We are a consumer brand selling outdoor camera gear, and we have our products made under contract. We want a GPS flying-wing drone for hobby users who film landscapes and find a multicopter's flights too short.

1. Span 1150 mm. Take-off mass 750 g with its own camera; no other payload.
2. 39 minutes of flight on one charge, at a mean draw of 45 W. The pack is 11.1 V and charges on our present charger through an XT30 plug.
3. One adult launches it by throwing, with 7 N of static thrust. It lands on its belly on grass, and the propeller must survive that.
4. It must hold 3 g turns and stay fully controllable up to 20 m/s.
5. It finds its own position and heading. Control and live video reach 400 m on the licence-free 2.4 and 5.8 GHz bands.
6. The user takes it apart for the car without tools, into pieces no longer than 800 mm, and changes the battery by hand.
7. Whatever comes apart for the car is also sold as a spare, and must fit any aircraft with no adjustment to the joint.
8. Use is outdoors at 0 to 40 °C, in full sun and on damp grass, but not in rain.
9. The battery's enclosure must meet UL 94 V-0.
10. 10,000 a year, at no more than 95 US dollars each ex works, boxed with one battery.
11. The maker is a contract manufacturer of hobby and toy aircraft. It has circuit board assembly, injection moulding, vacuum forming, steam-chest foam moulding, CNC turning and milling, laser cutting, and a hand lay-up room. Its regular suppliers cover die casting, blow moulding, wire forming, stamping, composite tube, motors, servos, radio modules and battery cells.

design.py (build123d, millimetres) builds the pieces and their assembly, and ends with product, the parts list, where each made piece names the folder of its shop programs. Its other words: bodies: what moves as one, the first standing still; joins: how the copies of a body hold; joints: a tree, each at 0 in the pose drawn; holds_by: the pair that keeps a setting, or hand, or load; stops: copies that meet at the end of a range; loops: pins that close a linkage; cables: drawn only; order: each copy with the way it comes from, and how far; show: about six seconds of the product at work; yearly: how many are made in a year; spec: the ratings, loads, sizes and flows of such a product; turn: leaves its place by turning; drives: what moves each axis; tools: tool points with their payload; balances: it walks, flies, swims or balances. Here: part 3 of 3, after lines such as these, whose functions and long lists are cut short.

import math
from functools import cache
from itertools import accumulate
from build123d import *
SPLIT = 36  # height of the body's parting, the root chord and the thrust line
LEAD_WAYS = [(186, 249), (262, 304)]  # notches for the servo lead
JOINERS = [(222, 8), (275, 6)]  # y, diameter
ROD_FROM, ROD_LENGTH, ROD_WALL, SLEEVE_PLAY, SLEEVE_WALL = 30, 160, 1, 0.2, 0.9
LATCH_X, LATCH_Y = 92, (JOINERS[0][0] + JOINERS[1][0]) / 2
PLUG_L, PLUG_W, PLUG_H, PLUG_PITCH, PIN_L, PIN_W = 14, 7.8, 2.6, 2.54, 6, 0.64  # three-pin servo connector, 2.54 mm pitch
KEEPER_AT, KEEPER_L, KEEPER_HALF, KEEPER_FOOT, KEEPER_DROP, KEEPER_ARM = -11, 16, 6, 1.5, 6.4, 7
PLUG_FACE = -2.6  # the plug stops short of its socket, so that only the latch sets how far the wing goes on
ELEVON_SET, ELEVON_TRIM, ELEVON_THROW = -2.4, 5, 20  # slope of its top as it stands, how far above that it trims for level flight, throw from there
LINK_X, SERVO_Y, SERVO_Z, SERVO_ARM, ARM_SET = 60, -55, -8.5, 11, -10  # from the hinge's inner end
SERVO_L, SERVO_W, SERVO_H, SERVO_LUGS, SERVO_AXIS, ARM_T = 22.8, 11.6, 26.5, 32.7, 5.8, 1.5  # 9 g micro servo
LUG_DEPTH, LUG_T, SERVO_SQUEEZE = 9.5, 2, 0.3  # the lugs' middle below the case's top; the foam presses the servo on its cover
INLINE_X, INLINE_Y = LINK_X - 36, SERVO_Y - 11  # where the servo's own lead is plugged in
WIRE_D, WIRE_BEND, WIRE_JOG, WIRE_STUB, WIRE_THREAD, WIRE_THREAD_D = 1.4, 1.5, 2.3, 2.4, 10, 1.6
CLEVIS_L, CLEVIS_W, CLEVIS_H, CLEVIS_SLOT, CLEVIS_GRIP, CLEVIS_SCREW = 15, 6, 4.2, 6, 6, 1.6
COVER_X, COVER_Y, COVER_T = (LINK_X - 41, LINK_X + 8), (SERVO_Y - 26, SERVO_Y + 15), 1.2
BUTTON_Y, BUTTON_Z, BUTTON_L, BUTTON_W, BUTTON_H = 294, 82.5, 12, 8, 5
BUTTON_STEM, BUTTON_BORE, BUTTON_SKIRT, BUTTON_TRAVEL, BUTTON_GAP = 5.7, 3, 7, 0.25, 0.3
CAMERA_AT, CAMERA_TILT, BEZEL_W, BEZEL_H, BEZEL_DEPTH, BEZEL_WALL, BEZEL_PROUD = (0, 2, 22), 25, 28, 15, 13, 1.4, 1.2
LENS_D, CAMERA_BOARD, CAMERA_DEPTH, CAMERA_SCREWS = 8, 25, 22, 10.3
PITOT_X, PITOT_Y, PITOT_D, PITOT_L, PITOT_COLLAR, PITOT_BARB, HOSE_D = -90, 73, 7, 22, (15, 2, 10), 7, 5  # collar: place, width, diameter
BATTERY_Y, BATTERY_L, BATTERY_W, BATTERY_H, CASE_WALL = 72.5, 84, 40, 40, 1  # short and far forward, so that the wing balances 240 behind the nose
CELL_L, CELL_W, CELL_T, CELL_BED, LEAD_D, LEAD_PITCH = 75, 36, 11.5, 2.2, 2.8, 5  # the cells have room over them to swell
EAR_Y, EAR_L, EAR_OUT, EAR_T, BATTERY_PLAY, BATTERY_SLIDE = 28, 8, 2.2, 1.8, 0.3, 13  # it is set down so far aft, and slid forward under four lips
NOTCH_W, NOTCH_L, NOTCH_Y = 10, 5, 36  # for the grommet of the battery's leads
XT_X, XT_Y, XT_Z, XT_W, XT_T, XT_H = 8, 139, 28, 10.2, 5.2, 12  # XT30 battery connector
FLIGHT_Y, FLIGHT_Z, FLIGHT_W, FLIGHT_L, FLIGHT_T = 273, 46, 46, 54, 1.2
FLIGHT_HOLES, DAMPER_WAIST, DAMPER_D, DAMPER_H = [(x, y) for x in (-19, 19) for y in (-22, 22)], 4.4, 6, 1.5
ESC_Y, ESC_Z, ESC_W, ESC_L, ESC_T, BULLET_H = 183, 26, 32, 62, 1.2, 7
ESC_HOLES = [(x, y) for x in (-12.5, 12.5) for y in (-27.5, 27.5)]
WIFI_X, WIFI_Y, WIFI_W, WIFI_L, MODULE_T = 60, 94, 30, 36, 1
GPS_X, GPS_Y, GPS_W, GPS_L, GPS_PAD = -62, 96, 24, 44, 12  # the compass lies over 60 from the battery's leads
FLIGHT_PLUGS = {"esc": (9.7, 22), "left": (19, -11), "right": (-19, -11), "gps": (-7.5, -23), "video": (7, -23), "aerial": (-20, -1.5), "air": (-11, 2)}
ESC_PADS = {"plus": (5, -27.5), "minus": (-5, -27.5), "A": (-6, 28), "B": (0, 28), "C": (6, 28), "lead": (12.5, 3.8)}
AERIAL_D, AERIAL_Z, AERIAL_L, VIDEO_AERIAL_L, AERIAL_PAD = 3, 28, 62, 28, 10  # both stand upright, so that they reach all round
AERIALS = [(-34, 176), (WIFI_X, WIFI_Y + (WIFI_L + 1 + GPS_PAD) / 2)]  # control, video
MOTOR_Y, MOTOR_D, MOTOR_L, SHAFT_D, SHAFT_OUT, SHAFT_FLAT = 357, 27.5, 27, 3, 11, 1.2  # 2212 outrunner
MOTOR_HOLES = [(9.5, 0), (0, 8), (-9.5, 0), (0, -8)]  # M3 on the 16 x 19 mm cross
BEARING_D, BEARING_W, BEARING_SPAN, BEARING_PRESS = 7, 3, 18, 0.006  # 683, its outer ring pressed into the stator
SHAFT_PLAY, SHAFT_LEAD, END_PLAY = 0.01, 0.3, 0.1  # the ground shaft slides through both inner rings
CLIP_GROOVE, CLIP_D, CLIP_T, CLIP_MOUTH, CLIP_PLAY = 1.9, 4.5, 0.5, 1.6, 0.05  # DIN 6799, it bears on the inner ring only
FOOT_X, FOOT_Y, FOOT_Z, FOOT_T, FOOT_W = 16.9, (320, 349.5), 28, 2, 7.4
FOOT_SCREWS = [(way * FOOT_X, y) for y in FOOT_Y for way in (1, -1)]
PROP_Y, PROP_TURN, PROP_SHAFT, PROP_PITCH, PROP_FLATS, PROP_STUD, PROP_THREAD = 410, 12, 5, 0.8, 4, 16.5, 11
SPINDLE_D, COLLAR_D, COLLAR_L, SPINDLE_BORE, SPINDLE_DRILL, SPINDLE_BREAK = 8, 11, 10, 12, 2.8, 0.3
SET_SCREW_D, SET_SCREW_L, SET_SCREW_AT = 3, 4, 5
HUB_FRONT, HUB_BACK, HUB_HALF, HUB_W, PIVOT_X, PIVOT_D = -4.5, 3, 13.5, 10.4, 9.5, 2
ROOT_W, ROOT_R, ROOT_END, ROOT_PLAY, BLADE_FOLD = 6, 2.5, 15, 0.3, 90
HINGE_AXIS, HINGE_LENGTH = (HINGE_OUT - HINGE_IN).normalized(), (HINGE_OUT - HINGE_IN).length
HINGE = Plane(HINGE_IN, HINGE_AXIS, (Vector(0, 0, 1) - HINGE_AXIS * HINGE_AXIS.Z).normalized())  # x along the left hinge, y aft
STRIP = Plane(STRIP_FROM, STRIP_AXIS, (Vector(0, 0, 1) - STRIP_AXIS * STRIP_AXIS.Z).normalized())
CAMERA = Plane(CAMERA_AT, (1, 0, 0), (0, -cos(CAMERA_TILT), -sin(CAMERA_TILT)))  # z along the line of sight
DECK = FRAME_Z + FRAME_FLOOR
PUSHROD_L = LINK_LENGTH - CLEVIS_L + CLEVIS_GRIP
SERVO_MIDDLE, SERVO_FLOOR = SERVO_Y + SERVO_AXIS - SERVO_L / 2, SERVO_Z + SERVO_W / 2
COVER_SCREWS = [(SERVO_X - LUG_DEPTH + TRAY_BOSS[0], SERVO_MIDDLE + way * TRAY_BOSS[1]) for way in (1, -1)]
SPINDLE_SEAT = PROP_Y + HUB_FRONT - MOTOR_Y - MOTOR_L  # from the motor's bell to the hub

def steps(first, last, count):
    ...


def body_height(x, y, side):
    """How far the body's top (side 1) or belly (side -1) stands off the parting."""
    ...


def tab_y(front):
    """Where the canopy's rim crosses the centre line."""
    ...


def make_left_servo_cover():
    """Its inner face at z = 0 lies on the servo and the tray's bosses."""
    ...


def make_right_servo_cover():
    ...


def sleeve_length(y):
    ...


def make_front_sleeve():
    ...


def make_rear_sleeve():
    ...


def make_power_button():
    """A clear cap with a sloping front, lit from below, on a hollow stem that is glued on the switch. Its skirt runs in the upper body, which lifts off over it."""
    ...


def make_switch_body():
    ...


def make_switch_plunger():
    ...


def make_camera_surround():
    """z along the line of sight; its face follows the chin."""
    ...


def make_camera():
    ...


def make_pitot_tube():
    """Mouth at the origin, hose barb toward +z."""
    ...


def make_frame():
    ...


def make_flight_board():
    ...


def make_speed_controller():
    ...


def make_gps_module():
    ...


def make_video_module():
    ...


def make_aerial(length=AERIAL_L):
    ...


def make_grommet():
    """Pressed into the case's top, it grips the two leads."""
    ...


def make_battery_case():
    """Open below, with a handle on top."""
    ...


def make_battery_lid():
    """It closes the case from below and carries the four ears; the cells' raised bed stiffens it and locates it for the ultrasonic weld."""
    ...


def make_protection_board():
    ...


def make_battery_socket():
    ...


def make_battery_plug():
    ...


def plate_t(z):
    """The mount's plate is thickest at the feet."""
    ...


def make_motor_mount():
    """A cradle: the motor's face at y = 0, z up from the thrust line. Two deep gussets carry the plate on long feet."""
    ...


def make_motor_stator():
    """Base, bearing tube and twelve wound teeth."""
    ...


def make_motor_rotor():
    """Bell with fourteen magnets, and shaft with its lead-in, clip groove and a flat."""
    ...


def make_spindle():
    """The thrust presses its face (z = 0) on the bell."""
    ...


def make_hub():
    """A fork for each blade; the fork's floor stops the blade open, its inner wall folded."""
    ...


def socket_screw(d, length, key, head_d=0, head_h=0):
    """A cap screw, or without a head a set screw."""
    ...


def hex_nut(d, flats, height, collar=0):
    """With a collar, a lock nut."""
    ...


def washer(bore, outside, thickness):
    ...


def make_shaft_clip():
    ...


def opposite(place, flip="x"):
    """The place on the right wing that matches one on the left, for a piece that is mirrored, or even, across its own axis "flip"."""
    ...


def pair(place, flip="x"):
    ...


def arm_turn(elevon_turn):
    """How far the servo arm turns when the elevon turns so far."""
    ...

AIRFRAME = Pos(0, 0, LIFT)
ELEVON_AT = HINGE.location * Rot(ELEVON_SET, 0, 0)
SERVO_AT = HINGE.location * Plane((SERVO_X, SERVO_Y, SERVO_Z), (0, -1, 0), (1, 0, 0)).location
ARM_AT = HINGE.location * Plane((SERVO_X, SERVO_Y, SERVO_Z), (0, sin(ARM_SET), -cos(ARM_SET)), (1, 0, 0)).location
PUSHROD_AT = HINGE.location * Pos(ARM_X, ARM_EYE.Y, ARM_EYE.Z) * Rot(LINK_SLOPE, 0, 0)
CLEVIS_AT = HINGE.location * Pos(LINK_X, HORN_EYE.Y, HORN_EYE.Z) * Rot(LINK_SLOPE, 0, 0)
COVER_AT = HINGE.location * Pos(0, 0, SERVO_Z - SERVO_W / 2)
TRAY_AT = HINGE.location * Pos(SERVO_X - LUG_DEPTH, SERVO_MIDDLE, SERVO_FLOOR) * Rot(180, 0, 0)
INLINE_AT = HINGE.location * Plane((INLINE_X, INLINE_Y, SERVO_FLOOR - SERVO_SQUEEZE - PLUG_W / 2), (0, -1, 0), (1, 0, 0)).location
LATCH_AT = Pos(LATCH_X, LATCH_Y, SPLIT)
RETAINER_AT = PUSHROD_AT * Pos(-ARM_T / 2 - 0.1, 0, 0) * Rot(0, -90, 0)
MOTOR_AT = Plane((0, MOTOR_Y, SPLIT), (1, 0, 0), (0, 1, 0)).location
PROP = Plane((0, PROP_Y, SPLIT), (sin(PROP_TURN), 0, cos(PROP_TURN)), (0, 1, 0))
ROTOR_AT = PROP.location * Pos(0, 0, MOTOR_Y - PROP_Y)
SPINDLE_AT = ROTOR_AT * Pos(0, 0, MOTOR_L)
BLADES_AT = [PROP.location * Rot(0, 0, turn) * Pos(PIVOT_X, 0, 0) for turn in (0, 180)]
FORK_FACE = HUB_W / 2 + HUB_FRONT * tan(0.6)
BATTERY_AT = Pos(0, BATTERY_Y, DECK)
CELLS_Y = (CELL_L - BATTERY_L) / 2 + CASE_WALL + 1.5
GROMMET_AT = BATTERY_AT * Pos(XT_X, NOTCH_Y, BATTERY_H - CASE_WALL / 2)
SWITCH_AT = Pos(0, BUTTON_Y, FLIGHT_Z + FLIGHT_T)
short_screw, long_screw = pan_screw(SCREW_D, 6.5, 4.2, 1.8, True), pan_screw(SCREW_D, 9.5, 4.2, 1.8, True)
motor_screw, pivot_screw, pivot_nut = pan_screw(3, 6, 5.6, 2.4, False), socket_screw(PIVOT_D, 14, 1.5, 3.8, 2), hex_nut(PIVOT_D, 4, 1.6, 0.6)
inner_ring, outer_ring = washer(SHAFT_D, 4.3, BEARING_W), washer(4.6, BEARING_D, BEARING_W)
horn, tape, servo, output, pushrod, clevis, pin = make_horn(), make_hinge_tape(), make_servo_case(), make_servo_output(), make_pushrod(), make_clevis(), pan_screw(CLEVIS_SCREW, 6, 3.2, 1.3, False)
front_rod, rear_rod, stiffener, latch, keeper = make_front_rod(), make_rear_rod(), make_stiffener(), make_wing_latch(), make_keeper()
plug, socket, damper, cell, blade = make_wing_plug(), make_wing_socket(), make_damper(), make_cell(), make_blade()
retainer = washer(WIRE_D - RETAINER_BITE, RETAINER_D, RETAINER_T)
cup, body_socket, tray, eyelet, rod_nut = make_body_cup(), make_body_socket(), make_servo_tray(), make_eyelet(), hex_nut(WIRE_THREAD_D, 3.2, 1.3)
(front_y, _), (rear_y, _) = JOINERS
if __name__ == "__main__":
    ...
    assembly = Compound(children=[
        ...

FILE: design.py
        *[AIRFRAME * place * tape for place in pair(HINGE.location * Pos(HINGE_LENGTH / 2, 0, 0))],  # Hinge tape
        *[AIRFRAME * place * horn for place in pair(ELEVON_AT * Pos(LINK_X, 0, 0))],  # Horn
        *[AIRFRAME * place * servo for place in pair(SERVO_AT, "y")],  # Servo case
        *[AIRFRAME * place * output for place in pair(ARM_AT, "y")],  # Servo output
        *[AIRFRAME * place * pushrod for place in pair(PUSHROD_AT, "z")],  # Pushrod
        *[AIRFRAME * place * retainer for place in pair(RETAINER_AT)],  # Pushrod retainer
        *[AIRFRAME * place * clevis for place in pair(CLEVIS_AT)],  # Clevis
        *[AIRFRAME * place * pin for place in pair(CLEVIS_AT * Pos(CLEVIS_W / 2, 0, 0) * Rot(0, 90, 0))],  # Clevis screw
        *[AIRFRAME * place * rod_nut for place in pair(CLEVIS_AT * Pos(0, -CLEVIS_L, 0) * Rot(90, 0, 0))],  # Pushrod nut
        *[AIRFRAME * place * tray for place in pair(TRAY_AT, "y")],  # Servo tray
        *[AIRFRAME * place * plug for place in pair(INLINE_AT, "y")],  # Lead plug
        *[AIRFRAME * place * socket for place in pair(INLINE_AT, "y")],  # Servo socket
        AIRFRAME * COVER_AT * make_left_servo_cover(),  # Left servo cover-1
        AIRFRAME * opposite(COVER_AT) * make_right_servo_cover(),  # Right servo cover-1
        *[AIRFRAME * place * short_screw for x, y in COVER_SCREWS for place in pair(COVER_AT * Pos(x, y, -COVER_T) * Rot(180, 0, 0))],  # Short screw
        *[AIRFRAME * place * front_rod for place in pair(Pos(ROD_FROM, front_y, SPLIT) * Rot(0, 90, 0))],  # Front rod
        *[AIRFRAME * place * rear_rod for place in pair(Pos(ROD_FROM, rear_y, SPLIT) * Rot(0, 90, 0))],  # Rear rod
        *[AIRFRAME * place * stiffener for place in pair(STRIP.location, "y")],  # Stiffener
        *[AIRFRAME * place * latch for place in pair(LATCH_AT, "z")],  # Wing latch
        *[AIRFRAME * place * plug for place in pair(LATCH_AT * Pos(PLUG_FACE, 0, 0), "y")],  # Wing plug
        *[AIRFRAME * place * keeper for place in pair(LATCH_AT * Pos(KEEPER_AT, 0, 0))],  # Keeper
        *[AIRFRAME * place * socket for place in pair(LATCH_AT * Pos(KEEPER_AT + PLUG_L / 2, 0, 0), "y")],  # Wing socket
        AIRFRAME * Pos(-sleeve_length(front_y) / 2, front_y, SPLIT) * Rot(0, 90, 0) * make_front_sleeve(),  # Front sleeve-1

        AIRFRAME * Pos(-sleeve_length(rear_y) / 2, rear_y, SPLIT) * Rot(0, 90, 0) * make_rear_sleeve(),  # Rear sleeve-1
        AIRFRAME * make_frame(),  # Frame-1
        AIRFRAME * Pos(0, FLIGHT_Y, FLIGHT_Z) * make_flight_board(),  # Flight board-1
        *[AIRFRAME * Pos(x, FLIGHT_Y + y, FLIGHT_Z) * damper for x, y in FLIGHT_HOLES],  # Damper
        *[AIRFRAME * Pos(x, FLIGHT_Y + y, FLIGHT_Z) * eyelet for x, y in FLIGHT_HOLES],  # Eyelet
        *[AIRFRAME * Pos(x, FLIGHT_Y + y, FLIGHT_Z + FLIGHT_T + DAMPER_H) * long_screw for x, y in FLIGHT_HOLES],  # Long screw
        AIRFRAME * SWITCH_AT * make_switch_body(),  # Switch body-1
        AIRFRAME * SWITCH_AT * make_switch_plunger(),  # Switch plunger-1
        AIRFRAME * Pos(0, BUTTON_Y, BUTTON_Z) * make_power_button(),  # Power button-1
        AIRFRAME * Pos(0, ESC_Y, ESC_Z) * make_speed_controller(),  # Speed controller-1
        *[AIRFRAME * Pos(x, ESC_Y + y, ESC_Z + ESC_T) * short_screw for x, y in ESC_HOLES],  # Short screw
        AIRFRAME * Pos(WIFI_X, WIFI_Y, SPLIT) * Rot(0, 0, 180) * make_video_module(),  # Video module-1
        AIRFRAME * Pos(GPS_X, GPS_Y, SPLIT) * Rot(0, 0, -90) * make_gps_module(),  # GPS module-1
        AIRFRAME * CAMERA.location * make_camera_surround(),  # Camera surround-1
        AIRFRAME * CAMERA.location * make_camera(),  # Camera-1
        *[AIRFRAME * CAMERA.location * Pos(x, 0, -CAMERA_DEPTH - MODULE_T) * Rot(180, 0, 0) * short_screw for x in (-CAMERA_SCREWS, CAMERA_SCREWS)],  # Short screw
        AIRFRAME * Pos(PITOT_X, PITOT_Y, SPLIT) * Rot(-90, 0, 0) * make_pitot_tube(),  # Pitot tube-1
        AIRFRAME * Pos(*AERIALS[0], AERIAL_Z) * make_aerial(),  # Aerial-1
        AIRFRAME * Pos(*AERIALS[1], AERIAL_Z) * make_aerial(VIDEO_AERIAL_L),  # Video aerial-1
        AIRFRAME * BATTERY_AT * make_battery_case(),  # Battery case-1
        AIRFRAME * BATTERY_AT * make_battery_lid(),  # Battery lid-1
        *[AIRFRAME * BATTERY_AT * Pos(0, CELLS_Y, CELL_BED + k * CELL_T) * cell for k in range(3)],  # Cell
        AIRFRAME * BATTERY_AT * Pos(0, CELLS_Y + CELL_L / 2, CELL_BED) * make_protection_board(),  # Protection board-1
        AIRFRAME * GROMMET_AT * make_grommet(),  # Grommet-1
        AIRFRAME * Pos(XT_X, XT_Y, XT_Z) * make_battery_socket(),  # Battery socket-1
        AIRFRAME * Pos(XT_X, XT_Y, XT_Z + XT_H) * make_battery_plug(),  # Battery plug-1
        AIRFRAME * Pos(0, MOTOR_Y, SPLIT) * make_motor_mount(),  # Motor mount-1
        *[AIRFRAME * Pos(x, y, FOOT_Z + FOOT_T) * long_screw for x, y in FOOT_SCREWS],  # Long screw
        AIRFRAME * MOTOR_AT * make_motor_stator(),  # Motor stator-1
        AIRFRAME * ROTOR_AT * make_motor_rotor(),  # Motor rotor-1
        *[AIRFRAME * MOTOR_AT * Pos(0, 0, z) * outer_ring for z in (0, BEARING_SPAN)],  # Bearing outer ring
        *[AIRFRAME * MOTOR_AT * Pos(0, 0, z) * inner_ring for z in (0, BEARING_SPAN)],  # Bearing inner ring
        AIRFRAME * MOTOR_AT * Pos(0, 0, CLIP_PLAY / 2 - END_PLAY - CLIP_T) * make_shaft_clip(),  # Shaft clip-1
        *[AIRFRAME * MOTOR_AT * Pos(x, y, -plate_t(-y)) * Rot(180, 0, 0) * motor_screw for x, y in MOTOR_HOLES],  # Motor screw
        AIRFRAME * SPINDLE_AT * make_spindle(),  # Propeller spindle-1
        AIRFRAME * SPINDLE_AT * Pos(SHAFT_FLAT + SET_SCREW_L, 0, SET_SCREW_AT) * Rot(0, 90, 0) * socket_screw(SET_SCREW_D, SET_SCREW_L, 1.5),  # Set screw-1
        AIRFRAME * PROP.location * make_hub(),  # Hub-1
        *[AIRFRAME * place * blade for place in BLADES_AT],  # Blade
        *[AIRFRAME * place * Pos(0, -FORK_FACE, 0) * Rot(90, 0, 0) * pivot_screw for place in BLADES_AT],  # Pivot screw
        *[AIRFRAME * place * Pos(0, FORK_FACE, 0) * Rot(-90, 0, 0) * pivot_nut for place in BLADES_AT],  # Pivot nut
        AIRFRAME * PROP.location * Pos(0, 0, HUB_BACK) * washer(5.3, 10, 1),  # Propeller washer-1
        AIRFRAME * PROP.location * Pos(0, 0, HUB_BACK + 1) * hex_nut(PROP_SHAFT, 8, 4.7, 1.5),  # Propeller nut-1
    ])


# ================================================================ Product
def made(name, material, finish, **more):
    return {name: {"folder": name.lower().replace(" ", "_"), "material": material, "finish": finish, **more}}


def bought(name, what, material, finish, grams, **more):
    return {name: {"bought": what, "material": material, "finish": finish, "grams": grams, **more}}


def numbered(name, first, last):
    return [f"{name}-{k}" for k in range(first, last + 1)]


def aloft(point):
    """A point of the airframe in the product's frame."""
    return list(Vector(point) + AIRFRAME.position)


def put(copies, way, travel):
    return {"put": [copies] if isinstance(copies, str) else copies, "from": list(way), "travel": travel}


def cable(d, finish, *points):
    """A lead on the airframe through points; its direction at each is that from the point before to the point after."""
    spots = [Vector(p) for p in points]
    ways = [(b - a).normalized() for a, b in zip(spots[:1] + spots, spots[1:] + spots[-1:])]
    return {"d": d, "finish": finish, "through": [["airframe", aloft(p), list(way)] for p, way in zip(spots, ways)]}


def ribbon(d, colours, across, *points, twist_to=None):
    """Cores side by side; with twist_to, the way across them turns to that along the lead."""
    sides = [(Vector(across) * (1 - u) + Vector(twist_to or across) * u).normalized() for u in steps(0, 1, len(points))]
    return [cable(d, f"{colour} plastic", *(Vector(p) + side * 1.15 * d * (k - (len(colours) - 1) / 2) for p, side in zip(points, sides))) for k, colour in enumerate(colours)]


def flight_plug(name, above=0.5):
    x, y = FLIGHT_PLUGS[name]
    return x, FLIGHT_Y + y, FLIGHT_Z + FLIGHT_T + above


def esc_pad(name, above=0.5):
    x, y = ESC_PADS[name]
    return x, ESC_Y + y, ESC_Z + ESC_T + above


UP, DOWN, AFT, FORWARD, LEFTWARD = (0, 0, 1), (0, 0, -1), (0, 1, 0), (0, -1, 0), (1, 0, 0)
CORES, SERVO_CORES = ("red", "white", "yellow", "black", "green", "blue", "orange", "grey"), ("black", "red", "white")
FOAM, BLACK, NYLON, CARBON = "#39393b plastic", "black plastic", "#e8e6dc plastic", "#1c1c1e plastic"
MOTOR = "brushless outrunner motor 2212, 1250 rpm/V, 11.1 V, 160 W"
SERVO = "micro servo 9 g, 4.8 to 6 V, 0.16 N m at 6 V"
PLUG, SOCKET = (f"servo {half}, 3 pins at 2.54, 3 A" for half in ("plug", "socket"))
SWITCH = "tactile switch 6 x 6 x 7.5, 12 V 50 mA, operating force 5 N"
ELEVON_RANGE = [ELEVON_TRIM - ELEVON_THROW, ELEVON_TRIM + ELEVON_THROW]
SERVO_RANGE = [math.trunc(arm_turn(turn) * 10) / 10 for turn in ELEVON_RANGE]
LEAD_Y, LEAD_Z = BATTERY_Y + NOTCH_Y, DECK + BATTERY_H


def wing_side(side, n, way):
    """Bodies, joins, joints, loop, drive, cables and steps of the left (n = 1, way = 1) or right wing."""
    low, turned = side.lower(), lambda v: (way * v[0], v[1], v[2])
    axis = (HINGE_AXIS.X, way * HINGE_AXIS.Y, way * HINGE_AXIS.Z)  # a positive turn lifts the trailing edge
    at = lambda place: aloft(turned(tuple(place.position)))
    wing, skin, elevon, cover = (f"{side} {name}-1" for name in ("wing", "wing skin", "elevon", "servo cover"))
    tape, horn, case, output, pushrod, clevis, pin, front, rear, strip, latch, plug, keeper, socket = (f"{name}-{n}" for name in (
        "Hinge tape", "Horn", "Servo case", "Servo output", "Pushrod", "Clevis", "Clevis screw", "Front rod", "Rear rod", "Stiffener", "Wing latch", "Wing plug", "Keeper", "Wing socket"))
    tray, nut, retainer, lead_plug, lead_socket = (f"{name}-{n}" for name in ("Servo tray", "Pushrod nut", "Pushrod retainer", "Lead plug", "Servo socket"))
    in_pocket = lambda *points: [turned(tuple(HINGE.from_local_coords((x, y, SERVO_FLOOR - SERVO_SQUEEZE - PLUG_W / 2)))) for x, y in points]
    along_rod = turned(tuple(CLEVIS_AT.y_axis.direction))
    below, behind, outboard = (turned(tuple(v)) for v in (-HINGE.z_dir, HINGE.y_dir, HINGE_AXIS))
    (first_x, first_y), (second_x, second_y) = LEAD_WAYS
    return {
        "bodies": {f"{low} elevon": [elevon, horn], f"{low} arm": [output], f"{low} link": [pushrod, retainer, nut, clevis, pin]},
        # The latch spaces the rods and the frame the sleeves, so any wing fits any body. The servo's socket holds by its contacts' springs
        "joins": [*([wing, other, "glue"] for other in (skin, front, rear, strip, latch, tray, lead_plug, tape)), [elevon, tape, "glue"], [elevon, horn, "glue"],
                  *([other, part, "glue"] for other in (skin, latch) for part in (front, rear)), *([keeper, other, "glue"] for other in (socket, "Lower body-1", "Front sleeve-1", "Rear sleeve-1")),
                  [latch, plug, "glue"], [latch, keeper, "snap"], [lead_socket, lead_plug, "press"], [retainer, pushrod, "press"]],
        "joints": [{"name": f"{low} servo", "type": "hinge", "on": "airframe", "moves": f"{low} arm", "at": at(ARM_AT), "axis": axis, "range": SERVO_RANGE},
                   {"name": f"{low} elevon", "type": "hinge", "on": "airframe", "moves": f"{low} elevon", "at": at(HINGE.location * Pos(HINGE_LENGTH / 2, 0, 0)), "axis": axis,
                    "range": ELEVON_RANGE, "flexes": tape},
                   {"name": f"{low} pushrod", "type": "hinge", "on": f"{low} arm", "moves": f"{low} link", "at": at(PUSHROD_AT), "axis": axis}],
        "loops": [{"between": [f"{low} link", f"{low} elevon"], "at": at(CLEVIS_AT), "axis": axis}],
        "drives": [{"joint": f"{low} servo", "by": [case, output], "rated": 0.045, "peak": 0.135, "speed": 500, "brake": False}],  # at 5 V
        "cables": [*ribbon(1.1, SERVO_CORES, AFT, flight_plug(low, 8), flight_plug(low, 12),
                           *map(turned, [(27, 260, 63), (38, 256, 55), (55, 250, 41), (66, LATCH_Y, SPLIT + 1), (LATCH_X + KEEPER_AT - PLUG_L / 2, LATCH_Y, SPLIT + 0.5)])),
                   *ribbon(1.1, SERVO_CORES, AFT, *map(turned, [
                       (LATCH_X + PLUG_FACE + PLUG_L, LATCH_Y, SPLIT - 0.5), (LATCH_X + 28, LATCH_Y, SPLIT - 0.5), (first_x - 14, first_y, SPLIT + 6), (first_x, first_y, SPLIT + 6),
                       (first_x + 16, first_y + 3, SPLIT + 6), (second_x - 16, second_y - 3, SPLIT + 7), (second_x + 6, second_y, SPLIT + 7)]),
                       *in_pocket((INLINE_X - 13, INLINE_Y - 28), (INLINE_X - 3, INLINE_Y - 27), (INLINE_X, INLINE_Y - 20), (INLINE_X, INLINE_Y - PLUG_L)), twist_to=UP),
                   *ribbon(1.1, SERVO_CORES, UP, *in_pocket((INLINE_X, INLINE_Y + PLUG_L), (INLINE_X, SERVO_Y + 7), (INLINE_X + 3.5, SERVO_Y + 10.5), (INLINE_X + 7, SERVO_Y + 8), (INLINE_X + 7, SERVO_Y + SERVO_AXIS)))],
        "group": {"group": f"{low} wing", "steps": [
            {"put": [wing]}, put(strip, DOWN, 40),
            {"group": f"{low} latch", "steps": [{"put": [latch]}, put(plug, turned(LEFTWARD), 25), put([front, rear], turned(LEFTWARD), 80)]}, put(f"@{low} latch", DOWN, 40),
            put(tape, behind, 25),
            {"group": f"{low} elevon", "steps": [{"put": [elevon]}, put(horn, below, 20)]}, put(f"@{low} elevon", (Vector(behind) + Vector(below) / 10).normalized(), 100),
            {"group": f"{low} servo", "steps": [
                {"put": [case, output]}, put(pushrod, outboard, 10), put(retainer, -Vector(outboard), 5), put(nut, along_rod, 12), put(clevis, along_rod, 12)]},
            put([tray, lead_plug], DOWN, 30), put(skin, DOWN, 50), {"put": [lead_socket], "path": [list(Vector(behind) * (PIN_L + 0.5)), list(Vector(DOWN) * 30)]},
            put(f"@{low} servo", below, 40), put(pin, outboard, 10), put(cover, below, 30), put([f"Short screw-{4 + n}", f"Short screw-{6 + n}"], below, 12)]}}


LEFT, RIGHT = wing_side("Left", 1, 1), wing_side("Right", 2, -1)

product = {
    "name": "GPS flying wing drone, 1150 mm",
    "yearly": 10000,
    "pieces": {
        **made("Lower body", "foam", FOAM), **made("Upper body", "foam", FOAM),
        **made("Left wing", "foam", FOAM), **made("Right wing", "foam", FOAM),
        **made("Left wing skin", "foam", FOAM), **made("Right wing skin", "foam", FOAM),
        **made("Left elevon", "foam", FOAM), **made("Right elevon", "foam", FOAM),
        **made("Canopy", "ASA", "#e4e6e8 plastic"), **made("Camera surround", "ASA", "#e4e6e8 plastic"),
        **made("Canopy strike", "ABS", BLACK), **made("Body cup", "ABS", BLACK), **made("Body socket", "ABS", BLACK), **made("Servo tray", "ABS", BLACK),
        **made("Power button", "PC", "clear"), **made("Pitot tube", "ASA", BLACK), **made("Frame", "ABS", BLACK),
        **made("Left servo cover", "ASA", BLACK), **made("Right servo cover", "ASA", BLACK),
        **made("Wing latch", "PC-ABS", BLACK), **made("Keeper", "ABS", BLACK), **made("Horn", "PA6", BLACK),
        **made("Clevis", "PA6", NYLON, threads=[{"male": False, "d": WIRE_THREAD_D, "pitch": 0.35, "from": start, "to": end}
                                               for start, end in (((0, -CLEVIS_L, 0), (0, -CLEVIS_SLOT, 0)), ((CLEVIS_W / 2, 0, 0), (-CLEVIS_W / 2, 0, 0)))]),
        **made("Pushrod", "stainless steel 304", "stainless steel",
               threads=[{"male": True, "d": WIRE_THREAD_D, "pitch": 0.35, "from": [WIRE_JOG, PUSHROD_L - WIRE_THREAD, 0], "to": [WIRE_JOG, PUSHROD_L, 0]}]),
        **made("Battery case", "PC-ABS V0", BLACK), **made("Battery lid", "PC-ABS V0", BLACK),
        **made("Motor mount", "PA6-GF30", BLACK), **made("Hub", "PA6-GF30", BLACK), **made("Blade", "PA6-GF30", BLACK),  # blades are paired by weight within 0.02 g
        **made("Propeller spindle", "aluminium 7075-T6", "black anodised aluminium", threads=[
            {"male": True, "d": PROP_SHAFT, "pitch": PROP_PITCH, "from": [0, 0, SPINDLE_SEAT + PROP_STUD - PROP_THREAD], "to": [0, 0, SPINDLE_SEAT + PROP_STUD]},
            {"male": False, "d": SET_SCREW_D, "pitch": 0.5, "from": [COLLAR_D / 2, 0, SET_SCREW_AT], "to": [0.3, 0, SET_SCREW_AT]}]),
        **made("Flight board", "FR4", "green plastic"), **made("Speed controller", "FR4", "green plastic"),
        **bought("Motor stator", MOTOR, "steel", "copper", 26, threads=[{"male": False, "d": 3, "pitch": 0.5, "from": [x, y, 0], "to": [x, y, 4.5]} for x, y in MOTOR_HOLES]),
        **bought("Motor rotor", MOTOR, "steel", "blackened steel", 20),
        "Bearing inner ring": {"bought": "BEARING 683"}, "Bearing outer ring": {"bought": "BEARING 683"}, "Shaft clip": {"bought": "DIN6799 1.9"},
        **bought("Servo case", SERVO, "ABS", BLACK, 8), **bought("Servo output", SERVO, "PA6", NYLON, 1),
        **bought("Hinge tape", "polyester hinge tape, 14 wide and 0.04 thick, two strips", "PET", FOAM, 0.4, flexible=True),
        **bought("Pushrod retainer", "push-on retaining washer for 1.4 mm wire", "spring steel", "blackened steel", 0.03),
        **bought("Front rod", "carbon fibre tube 8 x 6", "carbon fibre", CARBON, 5.3), **bought("Rear rod", "carbon fibre tube 6 x 4", "carbon fibre", CARBON, 3.8),
        **bought("Front sleeve", "telescoping carbon fibre tube 10 x 8.2", "carbon fibre", CARBON, 7.1),
        **bought("Rear sleeve", "telescoping carbon fibre tube 8 x 6.2", "carbon fibre", CARBON, 5.3),
        **bought("Stiffener", "carbon fibre strip 5 x 1.2", "carbon fibre", CARBON, 4),
        **bought("Wing plug", PLUG, "PA6", BLACK, 0.5), **bought("Wing socket", SOCKET, "PA6", BLACK, 0.5),
        **bought("Lead plug", PLUG, "PA6", BLACK, 0.5), **bought("Servo socket", SOCKET, "PA6", BLACK, 0.5),
        **bought("Battery socket", "XT30 connector, male, 15 A", "PA6", "#e8b81c plastic", 1), **bought("Battery plug", "XT30 connector, female, 15 A", "PA6", "#e8b81c plastic", 1),
        **bought("Cell", "lithium polymer pouch cell 3.7 V 2700 mAh 10C", "lithium polymer", "aluminium", 60),
        **bought("Protection board", "3S battery protection and balancing module 20 A with fuse and thermistor", "FR4", "green plastic", 3),
        **bought("Grommet", "strain relief grommet for two 16 AWG leads", "rubber", "black rubber", 0.2),
        **bought("Camera", "camera module 2 MP with M8 lens, 3.3 V 0.4 W", "FR4", BLACK, 5),
        **bought("Video module", "5.8 GHz WiFi video module with microSD slot, 5 V 1.5 W", "FR4", "#1c3c78 plastic", 5),
        **bought("GPS module", "GPS and compass module with ceramic patch, 5 V 0.2 W", "FR4", "#c8b496 plastic", 10),
        **bought("Aerial", "2.4 GHz sleeve dipole with coaxial lead", "brass", "brass", 1), **bought("Video aerial", "5.8 GHz sleeve dipole with coaxial lead", "brass", "brass", 0.6),
        **bought("Damper", "silicone vibration grommet 6 x 3", "silicone", "#3c78c8 plastic", 0.1), **bought("Eyelet", "brass grommet eyelet 3 x 4.5", "brass", "brass", 0.1),
        **bought("Switch body", SWITCH, "PA6", BLACK, 0.2), **bought("Switch plunger", SWITCH, "PA6", BLACK, 0.05),
        # Motor and set screws are locked with compound, clevis screws with varnish; the pivot screws are of class 12.9
        "Short screw": {"bought": "TAPPING 2.2x6.5"}, "Long screw": {"bought": "TAPPING 2.2x9.5"}, "Motor screw": {"bought": "ISO7045 M3x6"},
        "Pivot screw": {"bought": "ISO4762 M2x14", "finish": "blackened steel"}, "Pivot nut": {"bought": "ISO10511 M2", "finish": "blackened steel"},
        "Propeller washer": {"bought": "ISO7089 M5", "finish": "blackened steel"}, "Propeller nut": {"bought": "ISO7040 M5", "finish": "blackened steel"},
        "Set screw": {"bought": "ISO4026 M3x4", "finish": "blackened steel"}, "Clevis screw": {"bought": "ISO7045 M1.6x6"}, "Pushrod nut": {"bought": "ISO4032 M1.6"}},
    "bodies": {
        "airframe": ["Lower body-1"],
        "rotor": ["Motor rotor-1", *numbered("Bearing inner ring", 1, 2), "Shaft clip-1", "Propeller spindle-1", "Set screw-1", "Hub-1",
                  *numbered("Pivot screw", 1, 2), *numbered("Pivot nut", 1, 2), "Propeller washer-1", "Propeller nut-1"],
        "upper blade": ["Blade-1"], "lower blade": ["Blade-2"], "button": ["Power button-1", "Switch plunger-1"], **LEFT["bodies"], **RIGHT["bodies"]},
    "joins": [
        *(["Lower body-1", other, "glue"] for other in ("Frame-1", "Camera surround-1", "Pitot tube-1", "Front sleeve-1", "Rear sleeve-1", *numbered("Body cup", 1, 4))),
        *(["Upper body-1", other, "glue"] for other in ("Canopy strike-1", *numbered("Body socket", 1, 4))),
        *(["Frame-1", other, "glue"] for other in ("Front sleeve-1", "Rear sleeve-1", "Battery socket-1")),
        ["Canopy-1", "Canopy strike-1", "snap"], *([f"Battery {half}-1", "Frame-1", "snap"] for half in ("lid", "case")), ["Battery lid-1", "Battery case-1", "weld"],
        ["Battery plug-1", "Battery socket-1", "press"],  # it holds by its contacts' springs and is pulled by hand
        # GPS and video modules, aerials, cells and protection board are stuck on with tape that peels off
        *(["Lower body-1", other, "glue"] for other in ("GPS module-1", "Video module-1", "Aerial-1", "Video aerial-1")),
        ["Cell-1", "Battery lid-1", "glue"], ["Cell-2", "Cell-1", "glue"], ["Cell-3", "Cell-2", "glue"], ["Protection board-1", "Cell-2", "glue"],
        ["Switch body-1", "Flight board-1", "solder"], ["Power button-1", "Switch plunger-1", "glue"],
        *([f"Bearing outer ring-{n}", "Motor stator-1", "press"] for n in (1, 2)),
        ["Shaft clip-1", "Motor rotor-1", "snap"], *LEFT["joins"], *RIGHT["joins"]],
    "joints": [
        {"name": "propeller", "type": "hinge", "on": "airframe", "moves": "rotor", "at": aloft(MOTOR_AT.position), "axis": FORWARD},
        *({"name": f"{name} fold", "type": "hinge", "on": "rotor", "moves": f"{name} blade", "at": aloft(place.position), "axis": -place.y_axis.direction, "range": [0, BLADE_FOLD], "holds_by": "load"}
          for name, place in zip(("upper", "lower"), BLADES_AT)),
        {"name": "power button", "type": "slide", "on": "airframe", "moves": "button", "at": aloft((0, BUTTON_Y, BUTTON_Z)), "axis": DOWN, "range": [0, BUTTON_TRAVEL],
         "holds_by": ["Switch body-1", "Switch plunger-1"]},
        *LEFT["joints"], *RIGHT["joints"]],
    "stops": [{"joint": f"{name} fold", "at": end, "between": [f"Blade-{n}", "Hub-1"]} for n, name in ((1, "upper"), (2, "lower")) for end in (0, BLADE_FOLD)],
    "loops": [*LEFT["loops"], *RIGHT["loops"]],
    # 1250 rpm/V gives 7.6 mN m for each ampere over 0.5 A: 9 A rated, 14 A at launch; 11,000 rpm under load
    "drives": [{"joint": "propeller", "by": ["Motor stator-1", "Motor rotor-1"], "rated": 0.065, "peak": 0.1, "speed": 66000, "brake": False}, *LEFT["drives"], *RIGHT["drives"]],
    "tools": [{"on": "Camera-1", "at": aloft(CAMERA_AT), "payload_kg": 0}],
    "balances": True,
    # Rails
    #   11.1 V, 15 A at most: three cells, protection board with its fuse (20 A, for faults only), XT30 plug, 16 AWG pair to the speed controller
    #   5 V, 3 A: step-down converter on the speed controller, switched by the power button, by its eight-core lead to the flight board
    #   3.3 V, 0.3 A: regulator on the flight board, for processor, gyroscope, barometer, airspeed sensor, receiver and its amplifier
    # Motor: bridge on the speed controller, three phase leads with bullet plugs; no encoder (back EMF), braked by shorted windings.
    #   A shunt limits it to 14 A and a thermistor cuts it back, so the battery's protection never takes the servos' supply
    # Servos: 5 V, 0.7 A stalled, pulses from the flight board, three-core leads with a plug at the wing's root and one under the servo's cover; each reads its own potentiometer
    # GPS and compass: 5 V, serial and I2C, six-core lead. Video module: 5 V and serial, four-core lead; camera by its flat cable
    # Power button: by its own core to the on/off chip on the speed controller. Plugged in, all is off; a press switches on, a short one then arms or disarms,
    #   and one of 1.5 s switches off without any processor: the 5 V rail falls, and resistors hold all six gates of the bridge shut
    # Status light: on the flight board. Aerials: coaxial leads. Pitot tube: silicone hose
    "cables": [
        *(cable(LEAD_D, colour, (x, LEAD_Y, LEAD_Z - 4), (x, LEAD_Y, LEAD_Z + 3), (x, LEAD_Y + 4, LEAD_Z + 12), (x, (LEAD_Y + XT_Y) / 2, LEAD_Z + 17), (x, XT_Y - 4, LEAD_Z + 12),
                (x, XT_Y, LEAD_Z), (x, XT_Y, XT_Z + 2 * XT_H - 4))
          for x, colour in ((XT_X + LEAD_PITCH / 2, "red rubber"), (XT_X - LEAD_PITCH / 2, "black rubber"))),
        *(cable(LEAD_D, colour, (x, XT_Y + 1, XT_Z - 3), (x - 0.5, XT_Y + 6, DECK + 2.6), ((x + esc_pad(name)[0]) / 2, XT_Y + 11, DECK + 2), esc_pad(name, -ESC_T - 1.4))
          for x, name, colour in ((XT_X + LEAD_PITCH / 2, "plus", "red rubber"), (XT_X - LEAD_PITCH / 2, "minus", "black rubber"))),
        *(cable(2.6, colour, esc_pad(name, BULLET_H), esc_pad(name, BULLET_H + 2), (esc_pad(name)[0], JOINERS[0][0] - 2, SPLIT + 7), (x, FLIGHT_Y - 30, SPLIT + 6.5), (x, JOINERS[1][0], SPLIT + 6),
                (x, 312, SPLIT + 7), (x, MOTOR_Y - 10, SPLIT + 12.8), (x, MOTOR_Y, SPLIT + 12.8))
          for x, name, colour in ((-2.7, "A", "red rubber"), (0, "B", "yellow rubber"), (2.7, "C", "black rubber"))),
        *ribbon(0.9, CORES, LEFTWARD, esc_pad("lead", 3), esc_pad("lead", 16), (13, 205, 57), (16, 245, 64), (12, 280, 64), flight_plug("esc", 9), flight_plug("esc", 3)),
        *ribbon(0.8, CORES[:6], LEFTWARD, flight_plug("gps", 3), flight_plug("gps", 7), (-10, 240, 58), (-16, 215, 52), (-22, 176, 46), (-34, 140, 42), (GPS_X + 22, GPS_Y + 18, SPLIT + 3),
                (GPS_X + 18, GPS_Y + 10, SPLIT - 1), (GPS_X + GPS_W / 2, GPS_Y + 9, SPLIT - 1.5), twist_to=AFT),
        *ribbon(0.8, CORES[:4], LEFTWARD, flight_plug("video", 3), flight_plug("video", 7), (8, 240, 57), (22, 212, 48), (31, 170, 45), (42, 120, 47), (WIFI_X - 9, WIFI_Y + 2, SPLIT + 12),
                (WIFI_X - 9, WIFI_Y - 6, SPLIT + 8), (WIFI_X - 9, WIFI_Y - 6, SPLIT + 4)),
        cable(0.4, "#c8862d plastic", tuple(CAMERA.from_local_coords((0, 7, -CAMERA_DEPTH - 3))), (5, 26, 40), (19, 27, 41), (29, 42, 41), (40, 64, 41), (WIFI_X - 6, WIFI_Y - 15, SPLIT + MODULE_T + 0.3)),
        cable(1.1, "black rubber", (*AERIALS[1], AERIAL_Z), (WIFI_X + 1, AERIALS[1][1] + 4, AERIAL_Z - 3.5), (WIFI_X + 7, AERIALS[1][1] + 8, SPLIT - 4), (WIFI_X + 10, AERIALS[1][1] + 1, SPLIT + 4),
              (WIFI_X + 10, WIFI_Y + 14, SPLIT + MODULE_T + 0.6)),
        cable(1.1, "black rubber", (*AERIALS[0], AERIAL_Z), (AERIALS[0][0], AERIALS[0][1] + 5, AERIAL_Z - 4), (-33, 200, SPLIT - 2), (-32, 222, SPLIT + 8), (-29, 260, 50), flight_plug("aerial", 1.5)),
        cable(HOSE_D, "clear", (PITOT_X, PITOT_Y + PITOT_L + PITOT_BARB, SPLIT), (PITOT_X + 1, 112, SPLIT + 1), (PITOT_X + 4, 128, SPLIT + 6), (-76, 154, 48), (-58, 186, 53),
              (-38, 228, 58), (-24, 256, 67), (-15, 269, 64), flight_plug("air", 8), flight_plug("air")),
        *LEFT["cables"], *RIGHT["cables"]],
    "order": [
        {"put": ["Lower body-1"]}, put(numbered("Body cup", 1, 4), UP, 10),
        put("Camera surround-1", CAMERA.z_dir, 30), put("Camera-1", -CAMERA.z_dir, 35), put(numbered("Short screw", 13, 14), -CAMERA.z_dir, 12),
        {"group": "chassis", "steps": [
            {"put": ["Frame-1"]}, put(["Speed controller-1", "Battery socket-1"], UP, 35), put(numbered("Short screw", 9, 12), UP, 30),
            put(["Front sleeve-1", "Rear sleeve-1"], UP, 20),
            # The motor comes whole, with its bearings and clip; these steps are its maker's
            {"group": "motor", "steps": [
                {"put": ["Motor stator-1"]}, put(["Bearing outer ring-1", "Bearing inner ring-1"], FORWARD, 8), put(["Bearing outer ring-2", "Bearing inner ring-2"], AFT, 8),
                put("Motor rotor-1", AFT, 30), put("Shaft clip-1", (-1, 0, 0), 20)]},
            {"group": "drive", "steps": [
                {"put": ["@motor"]}, put("Motor mount-1", FORWARD, 10), put(numbered("Motor screw", 1, 4), FORWARD, 20), put("Propeller spindle-1", AFT, 15), put("Set screw-1", PROP.x_dir, 15)]},
            put("@drive", UP, 25), put(numbered("Long screw", 5, 8), UP, 25),
            {"group": "controller", "steps": [
                {"put": ["Flight board-1"]}, put(["Switch body-1", "Switch plunger-1"], UP, 10), put("Power button-1", UP, 10), put(numbered("Damper", 1, 4), UP, 10), put(numbered("Eyelet", 1, 4), DOWN, 10)]},
            put("@controller", UP, 15), put(numbered("Long screw", 1, 4), UP, 15)]},
        put(numbered("Keeper", 1, 2), UP, 15), put(numbered("Wing socket", 1, 2), UP, 10), put("@chassis", UP, 40),
        put(["Pitot tube-1", "Aerial-1", "Video aerial-1", "GPS module-1", "Video module-1"], UP, 15),
        {"group": "top", "steps": [{"put": ["Upper body-1"]}, put(["Canopy strike-1", *numbered("Body socket", 1, 4)], DOWN, 60)]},
        put("@top", UP, 60), put(numbered("Short screw", 1, 4), DOWN, 25),
        LEFT["group"], put("@left wing", (1, 0, 0), 90), RIGHT["group"], put("@right wing", (-1, 0, 0), 90),
        {"group": "propeller", "steps": [
            {"put": ["Hub-1"]}, put(numbered("Blade", 1, 2), AFT, 15), put("Pivot screw-1", -PROP.y_dir, 20), put("Pivot screw-2", PROP.y_dir, 20),
            put("Pivot nut-1", PROP.y_dir, 8), put("Pivot nut-2", -PROP.y_dir, 8)]},
        put("@propeller", AFT, 25), put("Propeller washer-1", AFT, 12), put("Propeller nut-1", AFT, 12),
        {"group": "case", "steps": [{"put": ["Battery case-1"]}, put("Grommet-1", UP, 15)]},
        {"group": "battery", "steps": [{"put": ["Battery lid-1"]}, *(put(name, UP, 45) for name in (*numbered("Cell", 1, 3), "Protection board-1", "@case"))]},
        {"put": ["@battery"], "path": [[0, BATTERY_SLIDE, 0], [0, 0, 90]]}, put("Battery plug-1", UP, 70),
        {"put": ["Canopy-1"], "turn": {"at": aloft((0, tab_y(True), SPLIT + body_height(0, tab_y(True), 1))), "axis": (1, 0, 0), "angle": 25}, "from": UP, "travel": 60}],
    "show": [
        {"move": {"power button": BUTTON_TRAVEL}, "seconds": 0.2}, {"move": {"power button": 0}, "seconds": 0.2},
        {"move": {"propeller": 720, "left servo": SERVO_RANGE[1], "right servo": SERVO_RANGE[1]}, "seconds": 1},
        {"move": {"propeller": 1440, "left servo": SERVO_RANGE[1], "right servo": SERVO_RANGE[0]}, "seconds": 1, "steady": True},
        {"move": {"propeller": 2160, "left servo": SERVO_RANGE[0], "right servo": SERVO_RANGE[1]}, "seconds": 1, "steady": True},
        {"move": {"propeller": 2520, "left servo": SERVO_RANGE[0], "right servo": SERVO_RANGE[0]}, "seconds": 0.8},
        {"move": {"upper fold": BLADE_FOLD, "lower fold": BLADE_FOLD, "left servo": 0, "right servo": 0}, "seconds": 1},
        {"move": {"upper fold": 0, "lower fold": 0}, "seconds": 0.8}],
    "spec": {"grams": 750, "size": [1150, 586, None], "volts": 11.1, "watts": 45, "run_hours": 0.65,
             # Hinge moment at 20 m/s and full throw, 55 of the air and 20 of the tape, against the servo's rated torque; static thrust; lift of each wing in a turn of 3 g
             "work": [{"drive": f"{side} servo", "by": "motor", "out": f"{side} elevon", "travel": 2 * ELEVON_THROW, "newtons": 75, "rated": 45} for side in ("left", "right")],
             "loads": [{"on": "Hub-1", "newtons": 7, "way": FORWARD, "at": aloft(PROP.origin)},
                       *({"on": wing, "newtons": 9, "way": UP, "at": aloft((x, 290, 52))} for wing, x in (("Left wing-1", 262), ("Right wing-1", -262)))]},
}
